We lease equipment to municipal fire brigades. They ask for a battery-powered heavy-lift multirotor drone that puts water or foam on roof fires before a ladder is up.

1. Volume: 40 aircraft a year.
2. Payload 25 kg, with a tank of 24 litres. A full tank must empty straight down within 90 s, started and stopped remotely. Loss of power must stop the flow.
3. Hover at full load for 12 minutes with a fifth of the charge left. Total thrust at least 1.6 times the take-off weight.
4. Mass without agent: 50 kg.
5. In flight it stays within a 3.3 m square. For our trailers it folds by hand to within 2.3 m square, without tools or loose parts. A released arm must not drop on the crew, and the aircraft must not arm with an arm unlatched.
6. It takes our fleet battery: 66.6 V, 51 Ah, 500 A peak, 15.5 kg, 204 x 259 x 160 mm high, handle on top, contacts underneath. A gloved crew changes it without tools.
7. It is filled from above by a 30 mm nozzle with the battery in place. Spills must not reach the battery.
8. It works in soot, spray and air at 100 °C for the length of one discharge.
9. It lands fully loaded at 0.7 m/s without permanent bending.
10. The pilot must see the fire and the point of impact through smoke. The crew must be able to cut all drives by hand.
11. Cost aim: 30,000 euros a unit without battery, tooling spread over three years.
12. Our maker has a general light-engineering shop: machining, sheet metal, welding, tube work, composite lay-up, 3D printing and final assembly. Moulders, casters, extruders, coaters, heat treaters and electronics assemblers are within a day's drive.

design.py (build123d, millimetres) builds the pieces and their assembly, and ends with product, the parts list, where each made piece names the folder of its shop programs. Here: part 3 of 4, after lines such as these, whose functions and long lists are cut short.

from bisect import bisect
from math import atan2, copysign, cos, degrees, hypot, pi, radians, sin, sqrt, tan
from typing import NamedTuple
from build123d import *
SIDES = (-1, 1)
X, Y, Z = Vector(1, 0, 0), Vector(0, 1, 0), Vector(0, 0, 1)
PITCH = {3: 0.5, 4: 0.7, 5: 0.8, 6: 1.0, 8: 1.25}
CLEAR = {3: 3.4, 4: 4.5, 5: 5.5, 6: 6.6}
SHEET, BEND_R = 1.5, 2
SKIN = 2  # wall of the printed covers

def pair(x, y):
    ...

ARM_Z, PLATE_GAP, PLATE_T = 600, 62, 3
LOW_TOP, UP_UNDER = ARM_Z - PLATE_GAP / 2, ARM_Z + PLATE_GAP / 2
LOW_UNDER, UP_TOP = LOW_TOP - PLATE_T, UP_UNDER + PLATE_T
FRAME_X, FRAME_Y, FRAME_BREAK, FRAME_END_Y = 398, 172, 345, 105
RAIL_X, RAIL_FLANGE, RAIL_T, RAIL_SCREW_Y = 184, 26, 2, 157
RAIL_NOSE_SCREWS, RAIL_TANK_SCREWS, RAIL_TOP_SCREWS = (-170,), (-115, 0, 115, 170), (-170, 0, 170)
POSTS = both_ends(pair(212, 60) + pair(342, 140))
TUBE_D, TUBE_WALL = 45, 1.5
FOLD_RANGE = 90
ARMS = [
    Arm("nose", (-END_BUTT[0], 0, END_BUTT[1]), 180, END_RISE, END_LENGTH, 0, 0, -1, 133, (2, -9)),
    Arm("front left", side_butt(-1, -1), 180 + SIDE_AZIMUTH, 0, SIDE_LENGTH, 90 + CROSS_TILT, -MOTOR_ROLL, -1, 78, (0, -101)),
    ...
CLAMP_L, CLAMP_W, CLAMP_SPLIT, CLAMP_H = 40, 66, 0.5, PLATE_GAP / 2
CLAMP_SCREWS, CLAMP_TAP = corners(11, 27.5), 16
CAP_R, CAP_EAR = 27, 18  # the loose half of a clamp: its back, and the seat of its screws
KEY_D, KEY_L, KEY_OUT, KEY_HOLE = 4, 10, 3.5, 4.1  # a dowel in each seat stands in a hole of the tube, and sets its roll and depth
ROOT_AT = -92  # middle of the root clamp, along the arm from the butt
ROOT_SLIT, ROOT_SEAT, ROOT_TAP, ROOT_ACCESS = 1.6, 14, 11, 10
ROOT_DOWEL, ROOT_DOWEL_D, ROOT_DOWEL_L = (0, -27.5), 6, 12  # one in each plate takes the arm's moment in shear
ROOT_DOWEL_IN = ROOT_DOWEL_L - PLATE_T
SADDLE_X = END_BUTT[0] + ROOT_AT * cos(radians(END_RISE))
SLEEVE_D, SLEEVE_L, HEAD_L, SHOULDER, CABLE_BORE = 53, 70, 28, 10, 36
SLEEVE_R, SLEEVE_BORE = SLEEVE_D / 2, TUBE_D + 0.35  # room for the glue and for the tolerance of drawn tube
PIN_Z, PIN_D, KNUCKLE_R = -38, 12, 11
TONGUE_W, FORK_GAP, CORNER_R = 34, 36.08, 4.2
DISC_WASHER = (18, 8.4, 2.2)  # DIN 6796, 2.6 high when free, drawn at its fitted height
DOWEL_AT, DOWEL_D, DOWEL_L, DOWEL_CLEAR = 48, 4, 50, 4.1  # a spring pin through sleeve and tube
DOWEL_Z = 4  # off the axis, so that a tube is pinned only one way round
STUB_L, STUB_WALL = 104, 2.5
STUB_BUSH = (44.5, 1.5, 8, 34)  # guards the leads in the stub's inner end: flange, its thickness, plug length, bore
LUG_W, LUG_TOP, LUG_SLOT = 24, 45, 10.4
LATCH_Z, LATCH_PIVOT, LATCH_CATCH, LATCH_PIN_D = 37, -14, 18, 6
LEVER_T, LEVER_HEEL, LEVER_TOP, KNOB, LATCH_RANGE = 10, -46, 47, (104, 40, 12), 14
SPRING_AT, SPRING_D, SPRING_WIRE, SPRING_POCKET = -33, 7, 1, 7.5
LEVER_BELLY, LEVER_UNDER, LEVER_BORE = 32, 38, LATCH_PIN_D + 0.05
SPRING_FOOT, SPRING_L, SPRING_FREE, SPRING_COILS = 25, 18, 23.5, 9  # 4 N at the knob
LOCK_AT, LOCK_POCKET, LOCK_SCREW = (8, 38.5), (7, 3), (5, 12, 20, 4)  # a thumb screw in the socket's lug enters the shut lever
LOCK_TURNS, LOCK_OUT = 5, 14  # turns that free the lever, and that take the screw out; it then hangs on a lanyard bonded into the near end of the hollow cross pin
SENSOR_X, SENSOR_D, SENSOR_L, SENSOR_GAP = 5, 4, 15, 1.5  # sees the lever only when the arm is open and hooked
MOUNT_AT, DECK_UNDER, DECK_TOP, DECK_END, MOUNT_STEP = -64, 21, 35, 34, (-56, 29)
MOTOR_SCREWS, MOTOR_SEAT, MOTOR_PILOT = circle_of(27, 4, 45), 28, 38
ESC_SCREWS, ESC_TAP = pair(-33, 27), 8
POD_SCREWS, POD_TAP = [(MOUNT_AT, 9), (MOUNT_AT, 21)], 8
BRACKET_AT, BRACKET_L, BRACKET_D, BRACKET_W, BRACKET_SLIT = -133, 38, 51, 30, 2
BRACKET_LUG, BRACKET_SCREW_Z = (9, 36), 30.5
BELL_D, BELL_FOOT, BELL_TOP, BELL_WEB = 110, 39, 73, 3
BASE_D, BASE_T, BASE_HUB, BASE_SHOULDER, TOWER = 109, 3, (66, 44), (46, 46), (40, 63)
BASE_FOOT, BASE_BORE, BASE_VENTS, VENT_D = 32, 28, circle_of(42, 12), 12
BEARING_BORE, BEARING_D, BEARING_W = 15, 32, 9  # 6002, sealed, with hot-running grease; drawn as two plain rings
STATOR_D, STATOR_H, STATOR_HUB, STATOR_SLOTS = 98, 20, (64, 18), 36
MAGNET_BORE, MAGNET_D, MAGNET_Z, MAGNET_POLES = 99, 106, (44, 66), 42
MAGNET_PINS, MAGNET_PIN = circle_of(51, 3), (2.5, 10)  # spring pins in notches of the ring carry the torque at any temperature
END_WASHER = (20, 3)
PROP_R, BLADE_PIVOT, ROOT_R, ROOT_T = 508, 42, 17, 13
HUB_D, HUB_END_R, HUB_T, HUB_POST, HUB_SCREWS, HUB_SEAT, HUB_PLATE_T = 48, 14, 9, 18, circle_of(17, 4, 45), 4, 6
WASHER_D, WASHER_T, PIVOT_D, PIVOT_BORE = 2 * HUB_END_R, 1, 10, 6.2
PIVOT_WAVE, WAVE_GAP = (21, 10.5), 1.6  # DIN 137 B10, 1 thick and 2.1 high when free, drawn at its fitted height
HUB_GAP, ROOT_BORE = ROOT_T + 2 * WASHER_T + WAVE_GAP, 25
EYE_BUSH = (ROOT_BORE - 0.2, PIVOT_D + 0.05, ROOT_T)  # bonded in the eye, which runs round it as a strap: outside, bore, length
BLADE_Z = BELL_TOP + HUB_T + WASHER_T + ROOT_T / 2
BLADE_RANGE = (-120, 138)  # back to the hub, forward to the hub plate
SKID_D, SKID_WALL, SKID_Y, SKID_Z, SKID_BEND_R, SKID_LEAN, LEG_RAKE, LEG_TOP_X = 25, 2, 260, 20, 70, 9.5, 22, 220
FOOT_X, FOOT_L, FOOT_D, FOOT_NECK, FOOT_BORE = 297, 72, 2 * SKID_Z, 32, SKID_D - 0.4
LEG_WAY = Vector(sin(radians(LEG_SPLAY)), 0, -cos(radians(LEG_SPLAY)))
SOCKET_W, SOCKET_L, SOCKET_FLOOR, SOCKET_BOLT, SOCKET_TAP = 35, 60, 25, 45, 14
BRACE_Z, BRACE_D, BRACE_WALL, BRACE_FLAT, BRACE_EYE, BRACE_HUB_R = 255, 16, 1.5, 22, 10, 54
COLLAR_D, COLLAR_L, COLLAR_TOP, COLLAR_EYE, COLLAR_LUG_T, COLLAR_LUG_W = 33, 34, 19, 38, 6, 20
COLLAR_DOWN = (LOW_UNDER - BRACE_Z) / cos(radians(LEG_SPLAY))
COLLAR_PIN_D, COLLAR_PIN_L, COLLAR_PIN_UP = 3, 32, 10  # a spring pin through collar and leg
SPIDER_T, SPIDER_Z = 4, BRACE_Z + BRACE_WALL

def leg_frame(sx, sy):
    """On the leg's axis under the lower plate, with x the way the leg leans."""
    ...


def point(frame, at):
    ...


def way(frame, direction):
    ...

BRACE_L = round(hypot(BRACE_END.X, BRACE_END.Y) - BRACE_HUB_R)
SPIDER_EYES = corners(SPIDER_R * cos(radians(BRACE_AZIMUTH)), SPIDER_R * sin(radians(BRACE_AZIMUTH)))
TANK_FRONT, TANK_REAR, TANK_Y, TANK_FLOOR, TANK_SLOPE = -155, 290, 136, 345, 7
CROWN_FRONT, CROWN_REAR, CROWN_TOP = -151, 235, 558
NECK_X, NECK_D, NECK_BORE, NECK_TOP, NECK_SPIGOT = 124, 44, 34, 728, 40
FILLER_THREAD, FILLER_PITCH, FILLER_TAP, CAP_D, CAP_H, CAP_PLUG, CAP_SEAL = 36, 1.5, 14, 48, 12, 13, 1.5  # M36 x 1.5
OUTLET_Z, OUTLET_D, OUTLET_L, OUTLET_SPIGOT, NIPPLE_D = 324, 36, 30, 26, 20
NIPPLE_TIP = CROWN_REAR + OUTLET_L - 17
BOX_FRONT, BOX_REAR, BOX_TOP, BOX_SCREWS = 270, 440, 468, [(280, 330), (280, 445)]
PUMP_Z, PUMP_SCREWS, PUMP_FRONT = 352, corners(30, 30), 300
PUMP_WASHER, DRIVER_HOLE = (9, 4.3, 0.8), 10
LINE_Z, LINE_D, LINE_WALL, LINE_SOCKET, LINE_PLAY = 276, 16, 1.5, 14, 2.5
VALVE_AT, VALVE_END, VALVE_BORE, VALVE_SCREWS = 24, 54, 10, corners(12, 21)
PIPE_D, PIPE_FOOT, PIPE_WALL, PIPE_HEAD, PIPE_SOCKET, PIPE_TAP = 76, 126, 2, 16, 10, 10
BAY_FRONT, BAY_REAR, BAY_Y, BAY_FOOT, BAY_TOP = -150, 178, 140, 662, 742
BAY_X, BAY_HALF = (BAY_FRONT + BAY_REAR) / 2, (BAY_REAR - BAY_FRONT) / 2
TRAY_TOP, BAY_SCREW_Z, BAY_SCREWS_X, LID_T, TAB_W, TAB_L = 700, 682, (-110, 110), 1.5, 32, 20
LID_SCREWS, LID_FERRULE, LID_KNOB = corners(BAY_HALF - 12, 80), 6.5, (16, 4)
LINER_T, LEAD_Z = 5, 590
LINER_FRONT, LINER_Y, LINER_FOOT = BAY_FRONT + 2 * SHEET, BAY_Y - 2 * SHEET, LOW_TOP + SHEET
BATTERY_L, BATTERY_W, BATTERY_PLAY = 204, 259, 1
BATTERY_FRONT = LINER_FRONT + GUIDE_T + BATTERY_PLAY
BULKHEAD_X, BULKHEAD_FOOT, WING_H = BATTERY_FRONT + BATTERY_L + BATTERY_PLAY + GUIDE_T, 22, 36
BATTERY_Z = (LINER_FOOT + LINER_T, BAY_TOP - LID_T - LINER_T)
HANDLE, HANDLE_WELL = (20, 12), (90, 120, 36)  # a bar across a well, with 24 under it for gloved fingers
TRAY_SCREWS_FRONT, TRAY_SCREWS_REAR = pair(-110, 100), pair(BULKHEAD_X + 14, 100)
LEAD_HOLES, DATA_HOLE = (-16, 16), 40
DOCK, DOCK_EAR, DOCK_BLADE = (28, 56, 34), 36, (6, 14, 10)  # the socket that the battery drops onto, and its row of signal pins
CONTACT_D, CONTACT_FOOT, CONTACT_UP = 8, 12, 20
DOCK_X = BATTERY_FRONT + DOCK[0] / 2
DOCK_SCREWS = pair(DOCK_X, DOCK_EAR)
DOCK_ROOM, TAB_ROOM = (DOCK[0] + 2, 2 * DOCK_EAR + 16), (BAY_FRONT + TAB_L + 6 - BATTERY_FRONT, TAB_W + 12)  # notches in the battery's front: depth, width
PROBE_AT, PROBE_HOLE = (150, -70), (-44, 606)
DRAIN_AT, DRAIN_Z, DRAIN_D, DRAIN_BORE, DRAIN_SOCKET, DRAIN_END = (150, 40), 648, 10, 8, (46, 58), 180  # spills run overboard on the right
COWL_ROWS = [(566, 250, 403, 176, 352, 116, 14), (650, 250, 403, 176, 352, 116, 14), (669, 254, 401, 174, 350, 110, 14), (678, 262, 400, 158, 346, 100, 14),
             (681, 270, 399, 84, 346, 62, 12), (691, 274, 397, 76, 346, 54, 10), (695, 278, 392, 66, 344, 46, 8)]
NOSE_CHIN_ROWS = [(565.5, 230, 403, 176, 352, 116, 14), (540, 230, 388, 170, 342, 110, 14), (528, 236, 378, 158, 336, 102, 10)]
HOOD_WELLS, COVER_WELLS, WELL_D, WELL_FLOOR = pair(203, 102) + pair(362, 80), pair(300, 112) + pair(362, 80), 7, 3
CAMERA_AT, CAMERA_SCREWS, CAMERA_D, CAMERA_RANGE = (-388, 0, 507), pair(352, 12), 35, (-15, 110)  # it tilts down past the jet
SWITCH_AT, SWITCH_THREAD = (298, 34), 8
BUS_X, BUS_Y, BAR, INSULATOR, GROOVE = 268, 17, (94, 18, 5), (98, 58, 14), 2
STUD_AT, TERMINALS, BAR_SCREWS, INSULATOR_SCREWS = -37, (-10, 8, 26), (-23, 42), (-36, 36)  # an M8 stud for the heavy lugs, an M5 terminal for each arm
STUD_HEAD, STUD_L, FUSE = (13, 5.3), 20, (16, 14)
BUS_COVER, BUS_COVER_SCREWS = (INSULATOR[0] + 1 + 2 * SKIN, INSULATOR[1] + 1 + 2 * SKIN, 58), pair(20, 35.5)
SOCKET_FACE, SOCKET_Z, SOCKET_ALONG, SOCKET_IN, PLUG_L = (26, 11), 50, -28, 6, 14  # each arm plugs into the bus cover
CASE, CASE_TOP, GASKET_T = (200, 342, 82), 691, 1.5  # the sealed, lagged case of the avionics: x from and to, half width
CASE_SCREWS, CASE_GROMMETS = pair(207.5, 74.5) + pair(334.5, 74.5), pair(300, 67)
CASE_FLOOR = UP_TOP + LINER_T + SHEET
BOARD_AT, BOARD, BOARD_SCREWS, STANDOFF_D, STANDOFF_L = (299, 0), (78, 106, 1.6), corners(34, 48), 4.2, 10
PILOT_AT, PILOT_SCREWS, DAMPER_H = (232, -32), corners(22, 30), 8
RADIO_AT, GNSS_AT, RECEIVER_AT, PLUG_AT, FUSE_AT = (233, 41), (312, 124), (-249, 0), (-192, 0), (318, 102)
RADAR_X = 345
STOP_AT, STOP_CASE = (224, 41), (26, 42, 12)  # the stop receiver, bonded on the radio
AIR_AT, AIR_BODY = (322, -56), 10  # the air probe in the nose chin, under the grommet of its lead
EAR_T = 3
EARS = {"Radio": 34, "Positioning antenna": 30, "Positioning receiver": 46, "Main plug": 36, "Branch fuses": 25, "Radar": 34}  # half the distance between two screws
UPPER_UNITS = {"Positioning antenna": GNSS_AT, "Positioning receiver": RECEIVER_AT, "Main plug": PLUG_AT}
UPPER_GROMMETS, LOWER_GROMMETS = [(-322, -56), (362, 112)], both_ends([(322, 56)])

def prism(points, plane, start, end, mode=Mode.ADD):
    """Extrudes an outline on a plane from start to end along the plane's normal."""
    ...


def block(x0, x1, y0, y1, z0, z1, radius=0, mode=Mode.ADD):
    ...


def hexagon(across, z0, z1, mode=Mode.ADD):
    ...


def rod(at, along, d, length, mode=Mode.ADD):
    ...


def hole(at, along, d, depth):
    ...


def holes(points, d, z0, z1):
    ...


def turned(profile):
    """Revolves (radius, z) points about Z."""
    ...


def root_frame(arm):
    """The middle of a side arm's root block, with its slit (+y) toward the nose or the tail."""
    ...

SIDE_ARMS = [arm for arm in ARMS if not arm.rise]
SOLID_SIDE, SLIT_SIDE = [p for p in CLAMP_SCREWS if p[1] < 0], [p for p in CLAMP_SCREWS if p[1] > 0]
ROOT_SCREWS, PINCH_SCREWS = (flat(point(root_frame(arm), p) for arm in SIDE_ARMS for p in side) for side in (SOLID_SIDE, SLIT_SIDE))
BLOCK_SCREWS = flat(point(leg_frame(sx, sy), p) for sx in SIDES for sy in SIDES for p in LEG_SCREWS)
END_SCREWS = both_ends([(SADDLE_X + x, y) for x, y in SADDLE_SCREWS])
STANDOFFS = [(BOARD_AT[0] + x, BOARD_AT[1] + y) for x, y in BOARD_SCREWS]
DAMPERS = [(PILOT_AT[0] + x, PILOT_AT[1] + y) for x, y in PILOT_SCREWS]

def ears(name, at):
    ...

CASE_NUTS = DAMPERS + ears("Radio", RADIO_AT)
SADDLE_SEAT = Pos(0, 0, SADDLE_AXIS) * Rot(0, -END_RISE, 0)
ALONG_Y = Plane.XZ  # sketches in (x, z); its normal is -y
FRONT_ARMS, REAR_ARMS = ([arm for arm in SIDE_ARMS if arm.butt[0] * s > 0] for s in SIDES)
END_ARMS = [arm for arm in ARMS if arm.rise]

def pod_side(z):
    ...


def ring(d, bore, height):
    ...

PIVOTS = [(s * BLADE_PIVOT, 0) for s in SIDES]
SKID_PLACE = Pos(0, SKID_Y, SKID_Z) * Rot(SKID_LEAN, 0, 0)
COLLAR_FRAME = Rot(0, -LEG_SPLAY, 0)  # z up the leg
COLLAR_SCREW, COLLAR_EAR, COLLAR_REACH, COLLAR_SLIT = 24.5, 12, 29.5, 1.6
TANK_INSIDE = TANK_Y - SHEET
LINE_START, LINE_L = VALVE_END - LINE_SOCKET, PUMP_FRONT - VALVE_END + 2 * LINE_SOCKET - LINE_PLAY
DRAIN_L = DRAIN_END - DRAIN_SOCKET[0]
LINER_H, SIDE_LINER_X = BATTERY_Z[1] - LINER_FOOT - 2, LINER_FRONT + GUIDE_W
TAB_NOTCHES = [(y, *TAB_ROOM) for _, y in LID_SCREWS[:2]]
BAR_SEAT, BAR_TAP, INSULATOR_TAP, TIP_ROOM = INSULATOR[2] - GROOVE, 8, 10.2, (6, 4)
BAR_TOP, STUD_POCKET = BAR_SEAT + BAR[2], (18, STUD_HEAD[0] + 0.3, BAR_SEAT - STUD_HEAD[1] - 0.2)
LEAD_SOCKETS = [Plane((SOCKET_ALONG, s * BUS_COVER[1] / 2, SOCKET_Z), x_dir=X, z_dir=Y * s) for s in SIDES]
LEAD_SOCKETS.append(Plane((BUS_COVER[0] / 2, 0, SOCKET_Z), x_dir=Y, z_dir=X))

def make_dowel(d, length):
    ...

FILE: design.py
def make_stub_bush():
    flange, t, length, bore = STUB_BUSH
    plug = TUBE_D / 2 - STUB_WALL + 0.2
    with BuildPart() as part:
        turned([(bore / 2, -t, 1), (bore / 2, length, 1), (plug - 1, length), (plug, length - 2), (plug, 0), (flange / 2, 0), (flange / 2, -t)])
    return part.part


def make_o_ring(bore):
    with BuildPart() as part:
        Torus(bore / 2 + 1, 1)
    return part.part


def make_grommet(hole_d, panel):
    r = hole_d / 2
    with BuildPart() as part:
        turned([(r - 2.5, -1.5), (r + 1.5, -1.5), (r + 1.5, 0), (r, 0), (r, panel), (r + 0.7, panel), (r + 0.7, panel + 1.5), (r - 2.5, panel + 1.5)])
    return part.part


def make_stator():
    """Laminations on a hub, with the coils of their 36 teeth."""
    hub_d, hub_h = STATOR_HUB
    foot = (hub_h - STATOR_H) / 2
    with BuildPart() as stator:
        with BuildSketch():
            Circle(hub_d / 2)
            Circle(TOWER[0] / 2, mode=Mode.SUBTRACT)
            with PolarLocations(27, 6):
                Circle(3.5, mode=Mode.SUBTRACT)
        extrude(amount=hub_h)
        with BuildSketch(Plane.XY.offset(foot)):
            Circle(STATOR_D / 2)
            Circle(hub_d / 2, mode=Mode.SUBTRACT)
            with PolarLocations(STATOR_D / 2, STATOR_SLOTS):
                Rectangle(3, 2, mode=Mode.SUBTRACT)
        extrude(amount=STATOR_H)
        with BuildSketch(Plane.XY.offset(foot - 3)):
            with PolarLocations(41, STATOR_SLOTS, 180 / STATOR_SLOTS):
                Rectangle(12, 5.4)
        extrude(amount=STATOR_H + 6)
    return stator.part


def make_magnet_ring():
    height = MAGNET_Z[1] - MAGNET_Z[0]
    with BuildPart() as part:
        with BuildSketch():
            Circle(MAGNET_D / 2)
            Circle(MAGNET_BORE / 2, mode=Mode.SUBTRACT)
            with PolarLocations(MAGNET_BORE / 2, MAGNET_POLES):
                Rectangle(4, 1.2, mode=Mode.SUBTRACT)
        extrude(amount=height)
        with BuildSketch(Plane.XY.offset(height)):
            with PolarLocations(hypot(*MAGNET_PINS[0]), len(MAGNET_PINS)):
                Rectangle(6, MAGNET_PIN[0] + 0.1)
        extrude(amount=-3.5, mode=Mode.SUBTRACT)
    return part.part


ESC_BODY = (-39, 34, 21, -6)  # x from and to, half width, underside


def make_speed_controller():
    x0, x1, half, under = ESC_BODY
    (x, y), top = ESC_SCREWS[1], DECK_UNDER
    with BuildPart() as esc:
        block(x0, x1, -half, half, under, top, 4)
        block(x - 6, x + 6, -y - 5, y + 5, top - EAR_T, top, 3)
        for k in range(-3, 4):
            block(x0 + 8, x1 - 4, 6 * k - 0.8, 6 * k + 0.8, under - 14, under)
        holes(ESC_SCREWS, CLEAR[4], top - EAR_T, top)
    return esc.part


def make_battery():
    """Drops between its guides onto its socket; two grooves let it pass the lid's tabs."""
    height, pocket, (depth, across) = BATTERY_Z[1] - BATTERY_Z[0], DOCK[2] - LINER_T + 1, DOCK_ROOM
    (bar, bar_t), (length, width, well), middle = HANDLE, HANDLE_WELL, BATTERY_L / 2
    with BuildPart() as battery:
        block(0, BATTERY_L, -BATTERY_W / 2, BATTERY_W / 2, 0, height, 6)
        chamfer(battery.edges().group_by(Axis.Z)[0], 2)
        block(middle - length / 2, middle + length / 2, -width / 2, width / 2, height - well, height, 8, Mode.SUBTRACT)
        prism([(middle + i * bar / 2, height - j * bar_t, 4) for i, j in ((-1, 0), (1, 0), (1, 1), (-1, 1))], ALONG_Y, -width / 2, width / 2)
        block(-depth, depth, -across / 2, across / 2, 0, pocket, 3, Mode.SUBTRACT)
        holes([(DOCK[0] / 2, y) for y in LEAD_HOLES], CONTACT_D, pocket, pocket + CONTACT_UP)
        dock_blade(DOCK[0] / 2, pocket, 0.5, Mode.SUBTRACT)
        for y, depth, across in TAB_NOTCHES:
            block(-depth, depth, y - across / 2, y + across / 2, 0, height, 3, Mode.SUBTRACT)
    return battery.part


def dock_blade(x, z, play=0, mode=Mode.ADD):
    length, width, height = DOCK_BLADE
    block(x - length / 2 - play, x + length / 2 + play, -width / 2 - play, width / 2 + play, z, z + height, 1, mode)


def make_battery_socket():
    length, width, height = DOCK
    with BuildPart() as unit:
        block(-length / 2, length / 2, -width / 2, width / 2, 0, height, 3)
        block(-6, 6, -DOCK_EAR - 6, DOCK_EAR + 6, 0, EAR_T, 3)
        dock_blade(0, height)
        holes(pair(0, DOCK_EAR), CLEAR[4], 0, EAR_T)
        for y in LEAD_HOLES:
            hole((0, y, CONTACT_FOOT), Z, CONTACT_D, height)
            hole((0, y, LEAD_Z - LINER_FOOT), -X, 11, length)
    return unit.part


def make_battery_contact():
    return make_dowel(CONTACT_D, DOCK[2] + CONTACT_UP - CONTACT_FOOT)


def make_pump():
    """Its inlet nipple plugs into the tank; its outlet elbow takes the delivery tube."""
    x, back, tip = PUMP_FRONT, BOX_REAR - SHEET, NIPPLE_TIP
    with BuildPart() as pump:
        prism([(-38, PUMP_Z - 44, 12), (38, PUMP_Z - 44, 12), (38, PUMP_Z + 38, 12), (-38, PUMP_Z + 38, 12)], Plane.YZ, x, x + 44)
        rod((x + 44, 0, PUMP_Z), X, 66, back - x - 44)
        prism([(y * 1.25, PUMP_Z + z * 1.25, 7) for y, z in (PUMP_SCREWS[k] for k in (0, 2, 3, 1))], Plane.YZ, back - 10, back)
        rod((tip, 0, OUTLET_Z), X, NIPPLE_D - 0.1, x - tip)
        add(Pos(tip + 7, 0, OUTLET_Z) * Rot(0, 90, 0) * ring(NIPPLE_D, 16.7, 2.8), mode=Mode.SUBTRACT)
        block(x, x + 36, -12, 12, LINE_Z - 12, PUMP_Z - 44, 3)
        hole((tip, 0, OUTLET_Z), X, 12, x + 26 - tip)
        hole((x + 26, 0, LINE_Z - 6), Z, 12, OUTLET_Z - LINE_Z + 12)
        hole((x, 0, LINE_Z), X, 12, 26)
        tube_socket((x, 0, LINE_Z), X, LINE_D + 0.1)
        for y, z in PUMP_SCREWS:
            hole((back, y, PUMP_Z + z), -X, 4, 10)
    return pump.part


def tube_socket(mouth, inward, bore):
    hole(mouth, inward, bore, LINE_SOCKET)
    hole(Vector(mouth) + inward * 4, inward, LINE_D + 3.3, 2.8)


VALVE_FOOT, PLUG_D = SPIDER_Z + SPIDER_T, 20


def make_valve_body():
    with BuildPart() as valve:
        block(-18, 18, -26, 26, VALVE_FOOT, VALVE_FOOT + 4, 4)
        block(-10, VALVE_END, -14, 14, VALVE_FOOT, LINE_Z + 15, 3)
        block(VALVE_AT - 22, VALVE_AT + 22, -15, 15, LINE_Z + 15, LINE_Z + 40, 5)
        rod((0, 0, VALVE_FOOT), -Z, LINE_D - 0.1, SPIDER_T + PIPE_SOCKET - 1)
        add(Pos(0, 0, SPIDER_Z - 6.4) * ring(LINE_D, 12.7, 2.8), mode=Mode.SUBTRACT)
        hole((0, 0, LINE_Z + 5), -Z, VALVE_BORE, 60)
        hole((0, 0, LINE_Z), X, VALVE_BORE, VALVE_END)
        hole((VALVE_AT, 0, LINE_Z - 10), Z, PLUG_D + 0.1, 20)
        hole((VALVE_AT, 0, LINE_Z), Z, 6.1, 40)
        tube_socket((VALVE_END, 0, LINE_Z), -X, LINE_D - 0.08)
        holes(VALVE_SCREWS, CLEAR[4], VALVE_FOOT, VALVE_FOOT + 4)
    return valve.part


def make_valve_plug():
    """Drawn shut: its port lies across the line."""
    with BuildPart() as plug:
        rod((0, 0, -9.95), Z, PLUG_D, 19.9)
        rod((0, 0, 0), Z, 6, 40)
        hole((0, -PLUG_D / 2, 0), Y, VALVE_BORE, PLUG_D)
    return plug.part


def cased_unit(name, length, width, height, radius=4):
    """A case with an ear at each side."""
    reach = EARS[name]
    block(-length / 2, length / 2, -width / 2, width / 2, 0, height, radius)
    block(-5, 5, -reach - 4, reach + 4, 0, EAR_T, 3)
    holes(pair(0, reach), CLEAR[3], 0, EAR_T)


def make_radio():
    with BuildPart() as unit:
        cased_unit("Radio", 48, 58, 20)
        rod((12, 0, 20), Z, 8, 26)
    return unit.part


def make_stop_receiver():
    length, width, height = STOP_CASE
    with BuildPart() as unit:
        block(-length / 2, length / 2, -width / 2, width / 2, 0, height, 3)
    return unit.part


def make_positioning_antenna():
    with BuildPart() as unit:
        cased_unit("Positioning antenna", 50, 50, 22, 24)
    return unit.part


RECEIVER_H = 58


def make_positioning_receiver():
    with BuildPart() as unit:
        cased_unit("Positioning receiver", 62, 82, RECEIVER_H - 10, 8)
        block(-26, 26, -30, 30, RECEIVER_H - 10, RECEIVER_H, 10)
        hole((0, 0, RECEIVER_H), -Z, 6, 8)
    return unit.part


def make_mast_antenna():
    with BuildPart() as unit:
        turned([(0, -6), (3, -6), (3, 0), (9.5, 0), (9.5, 12), (9, 14), (8.5, 104, 4), (0, 104)])
    return unit.part


def make_main_plug():
    with BuildPart() as unit:
        cased_unit("Main plug", 26, 60, 52)
        block(-12, 12, -28, 28, 52, 88, 5)
        for x, y in pair(0, BUS_Y):  # sleeves that take the leads through the plate
            rod((x, y, 0), -Z, 15, PLATE_T + 2)
        prism([(-18, 64, 5), (18, 64, 5), (18, 80, 5), (-18, 80, 5)], Plane.YZ, -13, 13, Mode.SUBTRACT)
    return unit.part


def make_branch_fuses():
    with BuildPart() as unit:
        cased_unit("Branch fuses", 20, 40, 20)
    return unit.part


def make_radar():
    with BuildPart() as unit:
        cased_unit("Radar", 14, 56, 24, 2)
        block(0, 26, -28, 28, 4, 24, 3)
    return unit.part


def make_flight_controller():
    with BuildPart() as unit:
        block(-27, 27, -35, 35, 0, EAR_T, 5)
        block(-26, 26, -24, 24, EAR_T, 18, 3)
        block(-19, 19, -19, 19, 18, 36, 3)
        holes(PILOT_SCREWS, CLEAR[3], 0, EAR_T)
    return unit.part


def make_damper():
    with BuildPart() as unit:
        turned([(0, -5), (1.5, -5), (1.5, 0), (4.5, 0), (4.5, DAMPER_H), (1.5, DAMPER_H), (1.5, DAMPER_H - 5), (0, DAMPER_H - 5)])
    return unit.part


def make_camera():
    """The head; origin on its tilt axis, lens toward +x."""
    r = CAMERA_D / 2
    with BuildPart() as unit:
        rod((0, -r, 0), Y, CAMERA_D, CAMERA_D)
        fillet(unit.edges().filter_by(GeomType.CIRCLE), 7)
        rod((0, 0, 0), X, 18, r + 2)
        rod((0, -r - 3, 0), Y, 6, CAMERA_D + 6)
    return unit.part


def make_camera_yoke():
    """Lies under the chin, with a cheek on each side of the head."""
    foot, (x, y), inner = NOSE_CHIN_ROWS[-1][0] - CAMERA_AT[2], CAMERA_SCREWS[1], CAMERA_D / 2 + 0.3
    x += CAMERA_AT[0]
    with BuildPart() as unit:
        block(x - 6, 0, -inner - 3, inner + 3, foot - 2, foot, 3)
        block(x + 6, x + 14, -6, 6, foot - 14, foot)
        for s in SIDES:
            prism([(-18, foot), (-8, -8, 7), (8, -8, 7), (8, 4), (0, foot)], ALONG_Y, s * inner, s * (inner + 3))
        hole((0, -inner - 3, 0), Y, 6.1, 2 * inner + 6)
        holes(pair(x, y), 3.2, foot - 2, foot)
    return unit.part


def make_arming_switch():
    with BuildPart() as unit:
        turned([(0, -14), (SWITCH_THREAD / 2, -14), (SWITCH_THREAD / 2, 0), (7, 0), (7, 4), (5, 4), (5, 9, 1), (0, 9)])
        block(-3, 3, -0.3, 0.3, -19, -14)
    return unit.part


def make_switch_nut():
    with BuildPart() as nut:
        hexagon(13, 0, 4)
        hole((0, 0, 0), Z, SWITCH_THREAD, 4)
    return nut.part


def make_air_probe():
    """Its sheath hangs in the free stream under the nose."""
    with BuildPart() as unit:
        turned([(0, -AIR_BODY), (SWITCH_THREAD / 2, -AIR_BODY), (SWITCH_THREAD / 2, 0), (7, 0), (7, 3), (2, 3), (2, 33), (0, 33)])
    return unit.part


def make_probe():
    with BuildPart() as unit:
        rod((0, 0, 0), Z, 7, 1)
        block(3, 16, -2.5, 2.5, 0, 4)
        hole((0, 0, 0), Z, 3.2, 4)
    return unit.part


# ================================================================ Places, joins and the order of assembly

# Every screw in a metal thread is set with thread locker, which the joins don't list

WORLD = Location()
places, bodies, joins, joints, stops, springs, drives, order, cables = {}, {"frame": []}, [], [], [], [], [], [], []


def xyz(v):
    return [round(c, 4) for c in Vector(v)]


def upright(frame, at, axis):
    """A place in a frame whose z points along axis."""
    return frame * Plane(at, z_dir=axis).location


def put(piece, place, body="frame"):
    places.setdefault(piece, []).append(place)
    name = f"{piece}-{len(places[piece])}"
    bodies.setdefault(body, []).append(name)
    return name


def step(steps, names, frame=WORLD, direction=None, travel=0):
    entry = {"put": [names] if isinstance(names, str) else list(names)}
    if direction is not None:
        entry.update({"from": xyz(way(frame, direction)), "travel": travel})
    steps.append(entry)
    return names


def group(name):
    order.append({"group": name, "steps": []})
    return order[-1]["steps"]


def fit(steps, piece, frame, spots, axis, body="frame", travel=25):
    """Puts a screw, nut or pin at each spot, coming in against its axis."""
    return step(steps, [put(piece, upright(frame, p, axis), body) for p in spots], frame, axis, travel)


def clinch(steps, size, sheet, frame, spots, axis):
    joins.extend([nut, sheet, "press"] for nut in fit(steps, f"Clinch nut M{size}", frame, spots, axis, travel=6))


def level(points, z):
    return [(x, y, z) for x, y in points]


def hinge(name, on, frame, at, axis, **more):
    joints.append({"name": name, "type": "hinge", "on": on, "moves": name, "at": xyz(point(frame, at)), "axis": xyz(way(frame, axis)), **more})


def build_gear(sy):
    """A skid with its feet, collars and sockets. It stays elastic up to 0.9 m/s; the flight controller lands at 0.7."""
    steps, place = group(f"gear {sy}"), Rot(0, 0, 90 - 90 * sy) * SKID_PLACE
    skid = step(steps, put("Skid", place))
    for sx in SIDES:
        leg = leg_frame(sx, sy)
        foot = put("Foot", Pos(sx * FOOT_X, sy * SKID_Y, SKID_Z) * Rot(0, 90, 0))
        steps.append({"put": [foot], "along": skid})
        collar = step(steps, put("Brace collar", leg * Pos(LEG_WAY * COLLAR_DOWN) * COLLAR_FRAME), leg, -LEG_WAY, COLLAR_DOWN + 20)
        ear = LEG_WAY * COLLAR_DOWN + point(COLLAR_FRAME, X * COLLAR_SCREW)
        fit(steps, "Cap screw M4x20", leg, [ear + Y * COLLAR_EAR / 2], Y)
        fit(steps, "Lock nut M4", leg, [ear - Y * COLLAR_EAR / 2], -Y)
        pin, = fit(steps, "Collar pin", leg, [LEG_WAY * (COLLAR_DOWN - COLLAR_PIN_UP) - Y * COLLAR_PIN_L / 2], Y, travel=40)
        socket = step(steps, put("Leg socket", leg), leg, -LEG_WAY, 50)
        fit(steps, "Cap screw M5x45", leg, [LEG_WAY * SOCKET_BOLT + Y * sx * sy * SOCKET_W / 2], Y * sx * sy, travel=50)
        fit(steps, "Lock nut M5", leg, [LEG_WAY * SOCKET_BOLT - Y * sx * sy * SOCKET_W / 2], -Y * sx * sy)
        joins.extend([[foot, skid, "press"], [collar, skid, "clamp"], [pin, skid, "press"], [socket, skid, "glue"]])  # the foot grips by its own stretch


def fit_unit(steps, name, place):
    step(steps, put(name, place), place, Z, 60)
    fit(steps, "Button screw M3x6", place, level(ears(name, (0, 0)), EAR_T), Z)


def bus_frame(end):
    return Rot(0, 0, 90 - 90 * end) * Pos(BUS_X, 0, LOW_TOP)


def build_bus(end):
    """The bars of the nose or the tail; the right one is plus, and carries a fuse for each arm."""
    bus, plus = bus_frame(end), end * BUS_Y
    step(order, put("Bus insulator", bus), WORLD, Z, 30)
    fit(order, "Button screw M4x12", bus, [(x, 0, -PLATE_T) for x in INSULATOR_SCREWS], -Z)
    step(order, [put("Bus stud", bus * Pos(x, y, BAR_SEAT) * Rot(180, 0, 0)) for x, y in pair(STUD_AT, BUS_Y)], WORLD, Z, 30)
    step(order, [put("Bus bar", bus * Pos(0, y, BAR_SEAT)) for y in (-BUS_Y, BUS_Y)], WORLD, Z, 30)
    fit(order, "Button screw M3x12", bus, level([p for x in BAR_SCREWS for p in pair(x, BUS_Y)], BAR_TOP), Z)
    fit(order, "Washer M8", bus, level(pair(STUD_AT, BUS_Y), BAR_TOP), Z)
    fit(order, "Lock nut M8", bus, level(pair(STUD_AT, BUS_Y), BAR_TOP + DISC_WASHER[2]), Z)
    fit(order, "Arm fuse", bus, [(x, plus, BAR_TOP) for x in TERMINALS], Z)
    fit(order, "Terminal screw", bus, [p for x in TERMINALS for p in ((x, plus, BAR_TOP + FUSE[1]), (x, -plus, BAR_TOP))], Z)
    steps = group(f"bus cover {end}")
    lid = step(steps, put("Bus cover", bus))
    for face in LEAD_SOCKETS:
        joins.append([step(steps, put("Lead socket", bus * face.location), bus, face.z_dir, 15), lid, "glue"])
    step(order, f"@bus cover {end}", WORLD, Z, 60)
    fit(order, "Button screw M3x6", bus, level(BUS_COVER_SCREWS, EAR_T), Z)

def build_frame():
    """Lower plate, all that stands between the plates, the upper plate and the landing gear."""
    for sy in SIDES:
        build_gear(sy)
        steps, place = group(f"rail {sy}"), Rot(0, 0, 90 - 90 * sy) * Pos(0, FRAME_Y, LOW_TOP)
        rail, y = step(steps, put("Side rail", place)), RAIL_SCREW_Y - FRAME_Y
        clinch(steps, 5, rail, place, [(x, y, RAIL_T) for x in RAIL_NOSE_SCREWS + RAIL_TANK_SCREWS], Z)
        clinch(steps, 5, rail, place, [(x, y, PLATE_GAP - RAIL_T) for x in RAIL_TOP_SCREWS], -Z)
    steps = group("upper plate")
    step(steps, put("Upper plate", Pos(0, 0, UP_UNDER)))
    step(steps, [put("Plate grommet", Pos(x, y, UP_UNDER)) for x, y in UPPER_GROMMETS], WORLD, -Z, 10)

    lower = step(order, put("Lower plate", Pos(0, 0, LOW_UNDER)))
    clinch(order, 4, lower, WORLD, level(TRAY_SCREWS_FRONT + TRAY_SCREWS_REAR, LOW_UNDER), -Z)
    step(order, [put("Plate grommet", Pos(x, y, LOW_UNDER)) for x, y in LOWER_GROMMETS], WORLD, -Z, 10)
    for sy in SIDES:
        step(order, f"@rail {sy}", WORLD, Z, 30)
    fit(order, "Button screw M5x8", WORLD, level([p for x in RAIL_NOSE_SCREWS for p in pair(x, RAIL_SCREW_Y)], LOW_UNDER), -Z)
    fit(order, "Post", WORLD, level(POSTS, LOW_TOP), Z)
    fit(order, "Button screw M4x12", WORLD, level(POSTS, LOW_UNDER), -Z)
    ends = [Rot(0, 0, turn) for turn in (180, 0)]
    saddles = step(order, [put("End saddle", end * Pos(SADDLE_X, 0, LOW_TOP)) for end in ends], WORLD, Z, 30)
    for end, saddle in zip(ends, saddles):
        key, = fit(order, "Key dowel", end * Pos(SADDLE_X, 0, LOW_TOP) * SADDLE_SEAT, [(0, 0, KEY_OUT - TUBE_D / 2 - KEY_L)], Z)
        joins.append([key, saddle, "press"])
    fit(order, "Button screw M5x12", WORLD, level(END_SCREWS, LOW_UNDER), -Z)
    for end in SIDES:
        build_bus(end)
    fit_unit(order, "Branch fuses", Pos(*FUSE_AT, LOW_TOP))
    seats = {}
    for arm in SIDE_ARMS:
        steps, place = group(f"{arm.name} root"), root_frame(arm)
        seats[arm.name] = step(steps, [put("Root block", place)])
        for s in SIDES:
            dowel, = fit(steps, "Root dowel", place, [(*ROOT_DOWEL, s * (CLAMP_H - ROOT_DOWEL_IN))], Z * s, travel=15)
            joins.append([dowel, *seats[arm.name], "press"])
        step(order, f"@{arm.name} root", WORLD, Z, 70)
    fit(order, "Button screw M5x12", WORLD, level(ROOT_SCREWS + PINCH_SCREWS, LOW_UNDER), -Z)
    for arm, saddle in zip(END_ARMS, saddles):
        seats[arm.name] = [saddle]
    step(order, [put("Leg block", leg_frame(sx, sy) * Pos(0, 0, PLATE_T)) for sx in SIDES for sy in SIDES], WORLD, Z, 70)
    step(order, "@upper plate", WORLD, Z, 40)
    fit(order, "Button screw M4x12", WORLD, level(POSTS, UP_TOP), Z)
    fit(order, "Button screw M5x12", WORLD, level(END_SCREWS + ROOT_SCREWS, UP_TOP), Z)
    fit(order, "Button screw M5x8", WORLD, level([p for x in RAIL_TOP_SCREWS for p in pair(x, RAIL_SCREW_Y)], UP_TOP), Z)
    for sy in SIDES:
        step(order, f"@gear {sy}", WORLD, -Z, 30)
    fit(order, "Cap screw M5x80", WORLD, level(BLOCK_SCREWS, UP_TOP), Z, travel=85)
    return seats


def build_motor(arm):
    """Base, bearings, stator and rotor, as they go onto the mount."""
    m, fixed, turning = arm.motor, f"{arm.name} fold", f"{arm.name} rotor"
    r = m * Rot(0, 0, arm.rotor)
    steps = group(f"{arm.name} bell")
    bell = step(steps, put("Bell", r, turning))
    magnets = step(steps, put("Magnet ring", r * Pos(0, 0, MAGNET_Z[0]), turning), m, -Z, 40)
    joins.extend([pin, bell, "press"] for pin in fit(steps, "Magnet pin", r, level(MAGNET_PINS, BELL_TOP - MAGNET_PIN[1]), Z, turning, 15))
    shaft = step(steps, put("Motor shaft", r, turning), m, -Z, 45)
    step(steps, put("Prop hub", r * Pos(0, 0, BELL_TOP), turning), m, Z, 20)
    fit(steps, "Cap screw M4x12", r, level(HUB_SCREWS, BELL_TOP + HUB_SEAT), Z, turning)
    step(steps, put("Wave washer", r * Pos(0, 0, TOWER[1]), turning), m, -Z, 40)

    steps = group(f"{arm.name} motor")
    base = step(steps, put("Motor base", m, fixed))
    for z, side in ((BASE_FOOT, -Z), (TOWER[1] - BEARING_W, Z)):
        outer, inner = step(steps, [put("Bearing outer ring", m * Pos(0, 0, z), fixed), put("Bearing inner ring", m * Pos(0, 0, z), turning)], m, side, 15)
        joins.extend([[outer, base, "press"], [inner, shaft, "glue"]])  # the glue is retaining compound, which the outer ring has too
    stator = step(steps, put("Stator", m * Pos(0, 0, BASE_SHOULDER[1]), fixed), m, Z, 30)
    step(steps, f"@{arm.name} bell", m, Z, 45)
    step(steps, put("End washer", r * Pos(0, 0, BASE_FOOT - END_WASHER[1]), turning), m, -Z, 15)
    fit(steps, "Cap screw M6x12", r, [(0, 0, BASE_FOOT - END_WASHER[1])], -Z, turning)
    joins.extend([[stator, base, "glue"], [magnets, bell, "press"]])
    hinge(turning, fixed, m, (0, 0, BELL_TOP), Z * arm.hand)
    # At full take-off mass the propeller gives 134 N at 2,330 rpm and 5.7 N m; it gives 250 N at 3,190 rpm and 10.7 N m, and the peak torque turns it at 3,380
    drives.append({"joint": turning, "by": [stator, magnets], "rated": 7, "peak": 12, "speed": 3700 * 6, "brake": False})

    steps = group(f"{arm.name} drive")
    mount = step(steps, put("Motor mount", m, fixed))
    key, = fit(steps, "Key dowel", m, [(MOUNT_AT, 0, TUBE_D / 2 - KEY_OUT)], Z, fixed, 15)
    joins.append([key, mount, "press"])
    step(steps, f"@{arm.name} motor", m, Z, 25)
    fit(steps, "Cap screw M6x16", m, level(MOTOR_SCREWS, MOTOR_SEAT), -Z, fixed)
    step(steps, put("Speed controller", m, fixed), m, -Z, 30)
    fit(steps, "Button screw M4x10", m, level(ESC_SCREWS, DECK_UNDER - EAR_T), -Z, fixed)
    return mount


def build_arm(arm):
    """A whole arm, from its stub to its pod."""
    h, m, fold, latch, lock = arm.hinge, arm.motor, f"{arm.name} fold", f"{arm.name} latch", f"{arm.name} lock"
    up = -1 if way(h, Y).Z > 0.5 or abs(way(h, Y).Z) < 0.5 and way(h, Y).Y < 0 else 1  # heads up, or to the left
    mount = build_motor(arm)
    steps = group(f"{arm.name} boom")
    socket = step(steps, put("Arm socket", h, fold))
    for s in SIDES:
        bush, = fit(steps, "Hinge bush", h, [(0, s * TONGUE_W / 2, PIN_Z)], Y * s, fold)
        joins.append([bush, socket, "press"])
    catch, = fit(steps, "Latch pin", h, [(LATCH_CATCH, -LUG_W / 2, LATCH_Z)], Y, fold, 30)
    sensor, = fit(steps, "Latch sensor", h, [(SENSOR_X, 0, LEVER_BELLY - SENSOR_GAP)], Z, fold, 35)
    tube = step(steps, put("End tube" if arm.rise else "Front tube" if arm in FRONT_ARMS else "Side tube", h * Pos(SHOULDER, 0, 0), fold), h, X, 70)
    dowel, = fit(steps, "Cross pin", h, [(DOWEL_AT, -DOWEL_L / 2, DOWEL_Z)], Y, fold, 60)
    b = m * Pos(BRACKET_AT, 0, 0)
    bracket = step(steps, put("Arm bracket", b, fold), m, X, 150)
    fit(steps, "Cap screw M4x16", b, [(0, BRACKET_LUG[0] / 2, BRACKET_SCREW_Z)], Y, fold, 30)
    fit(steps, "Lock nut M4", b, [(0, -BRACKET_LUG[0] / 2, BRACKET_SCREW_Z)], -Y, fold)
    step(steps, f"@{arm.name} drive", m, Z, 50)
    cap = step(steps, put("Clamp half", m * Pos(MOUNT_AT, 0, 0) * Rot(180, 0, 0), fold), m, -Z, 30)
    fit(steps, "Cap screw M5x30", m * Pos(MOUNT_AT, 0, 0), level(CLAMP_SCREWS, -CAP_EAR), -Z, fold, 50)
    step(steps, put("Pod", m, fold), m, -Z, 100)
    for s in SIDES:
        fit(steps, "Button screw M3x10", m, [(x, s * pod_side(z), z) for x, z in POD_SCREWS], Y * s, fold)
    joins.extend([[catch, socket, "press"], [sensor, socket, "glue"], [tube, socket, "glue"], [dowel, socket, "press"], [bracket, tube, "clamp"], [mount, tube, "clamp"],
                  [cap, tube, "clamp"]])

    steps = group(f"{arm.name} arm")
    fork = step(steps, put("Fork", h))
    stub = step(steps, put("Rear stub" if arm in REAR_ARMS else "Stub tube", h * Rot(0, 0, 180) * Pos(SHOULDER, 0, 0)), h, -X, 70)
    dowel, = fit(steps, "Cross pin", h, [(-DOWEL_AT, -DOWEL_L / 2, DOWEL_Z)], Y, travel=60)
    guard = step(steps, put("Stub bush", upright(h, (-SHOULDER - STUB_L, 0, 0), X)), h, -X, 15)
    step(steps, f"@{arm.name} boom", h, X, 30)
    step(steps, put("Hinge pin", upright(h, (0, -up * SLEEVE_R, PIN_Z), Y * up)), h, -Y * up, 75)
    fit(steps, "Washer M8", h, [(0, up * SLEEVE_R, PIN_Z)], Y * up)
    fit(steps, "Lock nut M8", h, [(0, up * (SLEEVE_R + DISC_WASHER[2]), PIN_Z)], Y * up)
    spring = step(steps, put("Latch spring", h * Pos(SPRING_AT, 0, SPRING_FOOT)), h, Z, 20)
    lever = step(steps, put("Latch lever", h, latch), h, Z, 30)
    pivot, = fit(steps, "Latch pin", h, [(LATCH_PIVOT, -LUG_W / 2, LATCH_Z)], Y, travel=30)
    seat = (LOCK_AT[0], -up * (LEVER_T / 2 - LOCK_POCKET[1] + LOCK_SCREW[1]), LOCK_AT[1])
    fit(steps, "Lock screw", h, [seat], -Y * up, lock)
    joins.extend([[stub, fork, "glue"], [dowel, fork, "press"], [pivot, fork, "press"], [guard, stub, "press"]])
    springs.append({"copy": spring, "from": ["frame", xyz(point(h, (SPRING_AT, 0, SPRING_FOOT)))],
                    "to": [latch, xyz(point(h, (SPRING_AT, 0, SPRING_FOOT + SPRING_L)))]})
    hinge(latch, "frame", h, (LATCH_PIVOT, 0, LATCH_Z), -Y, range=[0, LATCH_RANGE], after={lock: 360 * LOCK_TURNS})
    # The latch holds the arm open, and the thumb screw the latch shut. Released, every arm stays where it is put while its hinge is new
    hinge(fold, "frame", h, (0, 0, PIN_Z), Y, range=[0, FOLD_RANGE], holds_by=[fork, bush], after=stowed(arm))
    joints.append({"name": lock, "type": "screw", "on": fold, "moves": lock, "at": xyz(point(h, seat)), "axis": xyz(way(h, -Y * up)), "pitch": PITCH[LOCK_SCREW[0]],
                   "range": [0, 360 * LOCK_OUT], "comes_out": True})
    stops.extend([{"joint": latch, "at": 0, "between": [lever, catch]}, {"joint": latch, "at": LATCH_RANGE, "between": [lever, fork]},
                  {"joint": fold, "at": 0, "between": [socket, fork]}, {"joint": fold, "at": FOLD_RANGE, "between": [socket, fork]}])
    return stub


def parked(arm, across):
    """Joint values that set an arm's blades straight, and across or along it."""
    turn = (90 * across - arm.rotor + 90) % 180 - 90
    return {f"{arm.name} rotor": turn * arm.hand, **{f"{arm.name} blade {k + 1}": -swing for k, swing in enumerate(arm.swing) if swing}}


def released(arm):
    return {f"{arm.name} lock": 360 * LOCK_TURNS, f"{arm.name} latch": LATCH_RANGE}


def stowed(arm):
    """What comes before a fold: the latch is unlocked and lifted, and the blades are parked. On each side the front arm folds first."""
    if arm.rise:
        return {**released(arm), **parked(arm, True)}
    front, rear = sorted((a for a in SIDE_ARMS if a.butt[1] == arm.butt[1]), key=lambda a: a.butt[0])
    pose = {**released(arm), **parked(front, False), **parked(rear, True)}
    return pose if arm is front else {**pose, **released(front), f"{front.name} fold": FOLD_RANGE}


def build_propeller(arm):
    turning, r = f"{arm.name} rotor", arm.motor * Rot(0, 0, arm.rotor)
    floor = BELL_TOP + HUB_T
    fit(order, "Pivot sleeve", r, level(PIVOTS, floor), Z, turning)
    washers = fit(order, "Blade washer", r, level(PIVOTS, floor), Z, turning)
    for k, (swing, washer) in enumerate(zip(arm.swing, washers[::-1])):
        name, place = f"{arm.name} blade {k + 1}", r * Rot(0, 0, 180 * k) * Pos(BLADE_PIVOT, 0, BLADE_Z)
        steps = group(name)
        part = step(steps, put("Blade CCW" if arm.hand > 0 else "Blade CW", place * Rot(0, 0, swing), name))
        bush, = fit(steps, "Blade bush", place, [(0, 0, -EYE_BUSH[2] / 2)], Z, name)
        joins.append([bush, part, "glue"])
        step(order, f"@{name}", r, Z, 40)
        hinge(name, turning, place, (0, 0, 0), Z, range=sorted(arm.hand * end - swing for end in BLADE_RANGE), holds_by=[washer, part],
              after={f"{arm.name} blade {2 - k}": -arm.swing[1 - k]})
    fit(order, "Blade washer", r, level(PIVOTS, floor + WASHER_T + ROOT_T), Z, turning)
    fit(order, "Pivot wave washer", r, level(PIVOTS, floor + HUB_GAP - WAVE_GAP), Z, turning)
    step(order, put("Hub plate", r * Pos(0, 0, floor + HUB_GAP), turning), r, Z, 20)
    fit(order, "Countersunk screw M6x30", r, level(PIVOTS, floor + HUB_GAP + HUB_PLATE_T), Z, turning, 35)


def arm_plug(arm):
    """The socket on the bus cover that lies nearest to an arm's root."""
    return min(places["Lead socket"], key=lambda place: (place.position - point(arm.frame, X * ROOT_AT)).length)


def plug_in(arm):
    """The plug goes ahead of its arm, on the slack of the leads: through the root block, or past the saddle."""
    place = arm_plug(arm)
    free = way(place, Z) * (SOCKET_IN + SKIN + 1)
    if arm.rise:
        path = [free, way(place, X) * 100, way(place, Z) * 120]
    else:
        path = [free, point(arm.frame, X * (ROOT_AT - 43)) - point(place, Z * 5) - free, way(arm.frame, X) * 230]
    plug = put("Lead plug", place)
    order.append({"put": [plug], "path": [xyz(move) for move in path]})
    joins.append([plug, f"Lead socket-{places['Lead socket'].index(place) + 1}", "press"])  # its sprung contacts grip; its catch is not drawn


def fit_arms(seats):
    """An end arm is laid on its saddle's key; a side arm slides into its root block until the set screw finds its hole. Then the clamp is drawn shut."""
    for arm in ARMS:
        stub, root = build_arm(arm), arm.frame * Pos(ROOT_AT, 0, 0)
        plug_in(arm)
        if arm.rise:
            step(order, f"@{arm.name} arm", root, Z, 60)
            seats[arm.name].append(step(order, put("Clamp half", root), root, Z, 35))
            fit(order, "Cap screw M5x30", root, level(CLAMP_SCREWS, CAP_EAR), Z, travel=50)
        else:
            step(order, f"@{arm.name} arm", root, X, 130)
            fit(order, "Key screw", root, [(0, 0, TUBE_D / 2)], Z)
            fit(order, "Cap screw M5x30", root_frame(arm), level(SLIT_SIDE, ROOT_SEAT), Z, travel=60)
        joins.extend([half, stub, "clamp"] for half in seats[arm.name])


def build_tank():
    """The welded tank, the braces with valve and pipe, and the pump in its box."""
    steps = group("crown")
    crown = step(steps, put("Tank crown", WORLD))
    hood = step(steps, put("Suction hood", WORLD), WORLD, -X, 30)
    middle = Pos((CROWN_FRONT + CROWN_REAR) / 2, 0, 0)
    baffles = step(steps, [put("Baffle", middle * Rot(0, 0, turn)) for turn in (0, 180)], WORLD, -Z, 270)
    joins.extend([part, crown, "weld"] for part in (hood, *baffles))
    steps = group("tank")
    shell = step(steps, put("Tank left", WORLD))
    other = step(steps, put("Tank right", WORLD), WORLD, Y, 30)
    step(steps, "@crown", WORLD, Z, 300)
    neck, = fit(steps, "Filler neck", WORLD, [(NECK_X, 0, CROWN_TOP)], Z)
    boss, = fit(steps, "Outlet boss", WORLD, [(CROWN_REAR, 0, OUTLET_Z)], X)
    joins.extend([[other, shell, "weld"], [crown, shell, "weld"], [crown, other, "weld"], [neck, crown, "weld"], [boss, crown, "weld"]])  # TIG, all round
    step(order, "@tank", WORLD, -Z, 180)
    fit(order, "Button screw M5x10", WORLD, level([p for x in RAIL_TANK_SCREWS for p in pair(x, RAIL_SCREW_Y)], LOW_UNDER - SHEET), -Z)

    steps = group("outlet")
    valve, plug = step(steps, [put("Valve body", WORLD), put("Valve plug", Pos(VALVE_AT, 0, LINE_Z), "valve")])
    step(steps, put("Spider", Pos(0, 0, SPIDER_Z)), WORLD, -Z, 20)
    fit(steps, "O-ring 12x2", WORLD, [(0, 0, SPIDER_Z - 5)], -Z)
    step(steps, put("Belly pipe", Pos(0, 0, SPIDER_Z)), WORLD, -Z, 20)
    fit(steps, "Cap screw M4x16", WORLD, level(VALVE_SCREWS, VALVE_FOOT + 4), Z)
    fit(steps, "O-ring 16x2", WORLD, [(VALVE_END - 5.4, 0, LINE_Z)], X)
    line, = fit(steps, "Delivery tube", WORLD, [(LINE_START, 0, LINE_Z)], X)
    joins.append([line, valve, "press"])  # the toothed collet of a push-in port grips it
    hinge("valve", "frame", WORLD, (VALVE_AT, 0, LINE_Z), Z, range=[0, 90])
    drives.append({"joint": "valve", "by": [valve, plug], "rated": 2, "peak": 3, "speed": 90, "brake": False})
    step(order, "@outlet", WORLD, -Z, 100)
    for x, y in SPIDER_EYES:
        place = Pos(x, y, BRACE_Z) * Rot(0, 0, degrees(atan2(y, x)))
        step(order, put("Brace", place), place, Y * copysign(1, x * y), 60)
        fit(order, "Cap screw M5x16", place, [(0, 0, -BRACE_WALL)], -Z)
        fit(order, "Lock nut M5", place, [(0, 0, BRACE_WALL + SPIDER_T)], Z, travel=12)
        fit(order, "Cap screw M5x16", place, [(BRACE_L, 0, -BRACE_WALL - COLLAR_LUG_T)], -Z)
        fit(order, "Lock nut M5", place, [(BRACE_L, 0, BRACE_WALL)], Z, travel=10)

    steps = group("pump box")
    box = step(steps, put("Pump box", WORLD))
    for s in SIDES:
        clinch(steps, 4, box, WORLD, [(x, s * (TANK_INSIDE - SHEET), z) for x, z in BOX_SCREWS], -Y * s)
    step(steps, put("Pump", WORLD), WORLD, -X, 180)
    fit(steps, "Washer M4", WORLD, [(BOX_REAR, y, PUMP_Z + z) for y, z in PUMP_SCREWS], X)
    fit(steps, "Button screw M4x10", WORLD, [(BOX_REAR + PUMP_WASHER[2], y, PUMP_Z + z) for y, z in PUMP_SCREWS], X)
    fit(steps, "O-ring 16x2", WORLD, [(PUMP_FRONT + 5.4, 0, LINE_Z), (NIPPLE_TIP + 8.4, 0, OUTLET_Z)], -X)
    step(order, "@pump box", WORLD, X, 60)
    for s in SIDES:
        fit(order, "Button screw M4x6", WORLD, [(x, s * TANK_Y, z) for x, z in BOX_SCREWS], Y * s)
    return (shell, other), neck


def build_bay():
    """Tray, guides, liners and heat shield."""
    steps = group("tray")
    tray = step(steps, put("Battery tray", WORLD))
    for s in SIDES:
        clinch(steps, 4, tray, WORLD, [(BAY_X + BAY_SCREWS_X[0], s * LINER_Y, BAY_SCREW_Z)], -Y * s)
        clinch(steps, 4, tray, WORLD, [(BAY_X + s * (BAY_HALF - 2 * SHEET), 0, BAY_SCREW_Z)], -X * s)
    clinch(steps, 4, tray, WORLD, level(DOCK_SCREWS, LOW_TOP), -Z)
    step(order, "@tray", WORLD, Z, 160)
    for spots, outward in (([(LINER_FRONT, y, LEAD_Z) for y in (*LEAD_HOLES, DATA_HOLE)], -X), ([(BAY_REAR - 2 * SHEET, *PROBE_HOLE)], X),
                           ([(DRAIN_AT[0], LINER_Y, DRAIN_Z)], Y)):
        step(order, [put("Tray grommet", upright(WORLD, p, outward)) for p in spots], WORLD, -outward, 10)
    steps = group("bulkhead")
    bulkhead = step(steps, put("Bulkhead", WORLD))
    for s in SIDES:
        clinch(steps, 4, bulkhead, WORLD, [(BAY_X + BAY_SCREWS_X[1], s * (LINER_Y - SHEET), BAY_SCREW_Z)], -Y * s)
    step(order, "@bulkhead", WORLD, Z, 160)
    joins.append([bulkhead, tray, "glue"])
    fit(order, "Button screw M4x8", WORLD, level(TRAY_SCREWS_FRONT, LINER_FOOT), Z)
    fit(order, "Button screw M4x10", WORLD, level(TRAY_SCREWS_REAR, LINER_FOOT + SHEET), Z)
    step(order, put("Temperature probe", Pos(*PROBE_AT, LINER_FOOT) * Rot(0, 0, -90)), WORLD, Z, 160)
    fit(order, "Button screw M3x6", WORLD, [(*PROBE_AT, LINER_FOOT + 1)], Z)
    for k, (x, y) in enumerate(((LINER_FRONT, -LINER_Y), (BULKHEAD_X, -LINER_Y), (BULKHEAD_X, LINER_Y), (LINER_FRONT, LINER_Y))):
        joins.append([step(order, put("Battery guide", Pos(x, y, LINER_FOOT) * Rot(0, 0, 90 * k)), WORLD, Z, 170), tray, "glue"])
    middle = LINER_FOOT + 2 + LINER_H / 2
    for s in SIDES:
        side = put("Side liner", Plane((SIDE_LINER_X, s * LINER_Y, middle), x_dir=X, z_dir=-Y * s).location)
        joins.append([step(order, side, WORLD, -Y * s, 12), tray, "glue"])
    for x, backing, inward in ((LINER_FRONT, tray, X), (BULKHEAD_X - LINER_T, bulkhead, -X)):
        end = put("End liner", Plane((x, 0, LINER_FOOT + 2), x_dir=Z, z_dir=X).location)
        joins.append([step(order, end, WORLD, inward, 12), backing, "glue"])
    joins.append([step(order, put("Flat liner", Pos(BATTERY_FRONT, 0, LINER_FOOT)), WORLD, Z, 170), tray, "glue"])
    contacts = [put("Battery contact", Pos(DOCK_X, y, LINER_FOOT + CONTACT_FOOT)) for y in LEAD_HOLES]
    step(order, [put("Battery socket", Pos(DOCK_X, 0, LINER_FOOT)), *contacts], WORLD, Z, 170)
    fit(order, "Button screw M4x8", WORLD, level(DOCK_SCREWS, LINER_FOOT + EAR_T), Z)
    for turn in (0, 180):
        steps, place = group(f"bay wall {turn}"), Pos(BAY_X, 0, 0) * Rot(0, 0, turn)
        wall = step(steps, put("Bay wall", place))
        clinch(steps, 4, wall, place, level(LID_SCREWS[:2], BAY_TOP - LID_T - SHEET), -Z)
        step(order, f"@bay wall {turn}", WORLD, Z, 90)
        for screw, x in zip(("Button screw M4x6", "Button screw M4x8"), BAY_SCREWS_X[::-1] if turn else BAY_SCREWS_X):  # the rear one also holds the bulkhead
            fit(order, screw, place, [(x, -BAY_Y, BAY_SCREW_Z)], -Y)
        fit(order, "Button screw M4x6", place, [(-BAY_HALF, 0, BAY_SCREW_Z)], -X)


def close_bay(neck):
    basin = step(order, put("Filler basin", WORLD), WORLD, Z, 110)
    drain, = fit(order, "Drain tube", WORLD, [(DRAIN_AT[0], DRAIN_SOCKET[0], DRAIN_Z)], Y, travel=DRAIN_L)
    joins.extend([[basin, neck, "glue"], [drain, basin, "glue"]])
    step(order, put("Battery", Pos(BATTERY_FRONT, 0, BATTERY_Z[0])), WORLD, Z, 170)
    fit(order, "Cap seal", WORLD, [(NECK_X, 0, NECK_TOP)], Z)
    fit(order, "Filler cap", WORLD, [(NECK_X, 0, NECK_TOP + CAP_SEAL)], Z, travel=45)
    steps = group("lid")
    lid = step(steps, put("Bay lid", Pos(BAY_X, 0, BAY_TOP - LID_T)))
    joins.append([step(steps, put("Flat liner", Pos(BATTERY_FRONT, 0, BATTERY_Z[1])), WORLD, -Z, 15), lid, "glue"])
    for x, y in LID_SCREWS:
        ferrule, _ = step(steps, [put(piece, Pos(BAY_X + x, y, BAY_TOP)) for piece in ("Lid ferrule", "Lid screw")], WORLD, Z, 15)
        joins.append([ferrule, lid, "press"])
    step(order, "@lid", WORLD, Z, 30)


def build_case():
    """Power board, flight controller and radio on their tray, which stands off the frame on nylon spacers."""
    steps, under = group("avionics"), CASE_FLOOR - SHEET
    tray = step(steps, put("Case tray", Pos(0, 0, under)))
    joins.extend([s, tray, "press"] for s in step(steps, [put("Standoff", Pos(x, y, under)) for x, y in STANDOFFS], WORLD, -Z, 15))
    clinch(steps, 3, tray, WORLD, level(CASE_NUTS, under), -Z)
    step(steps, [put("Case grommet", Pos(x, y, under)) for x, y in CASE_GROMMETS], WORLD, -Z, 10)
    step(steps, put("Power board", Pos(*BOARD_AT, under + STANDOFF_L)), WORLD, Z, 30)
    fit(steps, "Button screw M3x6", WORLD, level(STANDOFFS, under + STANDOFF_L + BOARD[2]), Z)
    fit_unit(steps, "Radio", Pos(*RADIO_AT, CASE_FLOOR))
    joins.append([step(steps, put("Stop receiver", Pos(*STOP_AT, CASE_FLOOR + 20)), WORLD, Z, 30), "Radio-1", "glue"])
    fit(steps, "Damper", WORLD, level(DAMPERS, CASE_FLOOR), Z)
    step(steps, put("Flight controller", Pos(*PILOT_AT, CASE_FLOOR + DAMPER_H)), WORLD, Z, 30)
    fit(steps, "Button screw M3x6", WORLD, level(DAMPERS, CASE_FLOOR + DAMPER_H + EAR_T), Z)
    step(order, put("Case pad", Pos(0, 0, UP_TOP)), WORLD, Z, 60)
    fit(order, "Case spacer", WORLD, level(CASE_SCREWS, UP_TOP), Z)
    step(order, "@avionics", WORLD, Z, 60)
    step(order, put("Case gasket", Pos(0, 0, CASE_FLOOR)), WORLD, Z, 60)
    shell = step(order, put("Case cover", Pos(0, 0, CASE_FLOOR + GASKET_T)), WORLD, Z, 60)
    fit(order, "Cap screw M3x16", WORLD, level(CASE_SCREWS, CASE_FLOOR + GASKET_T + WELL_FLOOR), Z, travel=70)
    joins.append([step(order, put("Case jacket", Pos(0, 0, UP_TOP)), WORLD, Z, 70), shell, "press"])


def fit_avionics():
    """The case and the units on both plates, then the four covers."""
    build_case()
    for name, at in UPPER_UNITS.items():
        fit_unit(order, name, Pos(*at, UP_TOP))
    nose, tail = Rot(0, 0, 180), WORLD
    for end in (nose, tail):
        fit_unit(order, "Radar", end * Pos(RADAR_X, 0, LOW_UNDER) * Rot(180, 0, 0))

    steps = group("nose chin")
    step(steps, put("Nose chin", nose))
    camera = step(steps, [put("Camera yoke", Pos(*CAMERA_AT) * nose), put("Camera", Pos(*CAMERA_AT) * nose, "camera")], WORLD, -Z, 20)
    hinge("camera", "frame", WORLD, CAMERA_AT, -Y, range=list(CAMERA_RANGE))
    drives.append({"joint": "camera", "by": camera, "rated": 0.03, "peak": 0.08, "speed": 120, "brake": False})
    fit(steps, "Tapping screw", nose, level(CAMERA_SCREWS, NOSE_CHIN_ROWS[-1][0] - 2), -Z)
    fit(steps, "Air probe", nose, [(*AIR_AT, NOSE_CHIN_ROWS[-1][0])], -Z)
    fit(steps, "Switch nut", nose, [(*AIR_AT, NOSE_CHIN_ROWS[-1][0] + SKIN)], Z)
    steps = group("nose cowl")
    step(steps, put("Nose cowl", nose))
    fit(steps, "Arming switch", nose, [(*SWITCH_AT, COWL_ROWS[-1][0])], Z)
    fit(steps, "Switch nut", nose, [(*SWITCH_AT, COWL_ROWS[-1][0] - SKIN)], -Z)
    step(order, "@nose chin", WORLD, -Z, 45)
    order.append({"put": [put("Tail chin", tail)], "path": [[0, 0, -33], [200, 0, 0]]})
    step(order, "@nose cowl", WORLD, Z, 150)
    step(order, put("Tail hood", tail), WORLD, Z, 180)
    for end, wells in ((nose, COVER_WELLS), (tail, HOOD_WELLS)):
        fit(order, "Cap screw M3x6", end, level(wells, UP_TOP + WELL_FLOOR), Z, travel=110)
        fit(order, "Cap screw M3x6", end, level(COVER_WELLS, LOW_UNDER - WELL_FLOOR), -Z, travel=65)
    fit(order, "Mast antenna", WORLD, [(*RECEIVER_AT, UP_TOP + RECEIVER_H)], Z)


def lay_out():
    seats = build_frame()
    build_bay()
    fit_arms(seats)
    fit_avionics()
    tank, neck = build_tank()
    close_bay(neck)
    for arm in ARMS:
        build_propeller(arm)
    lay_cables()
    return tank
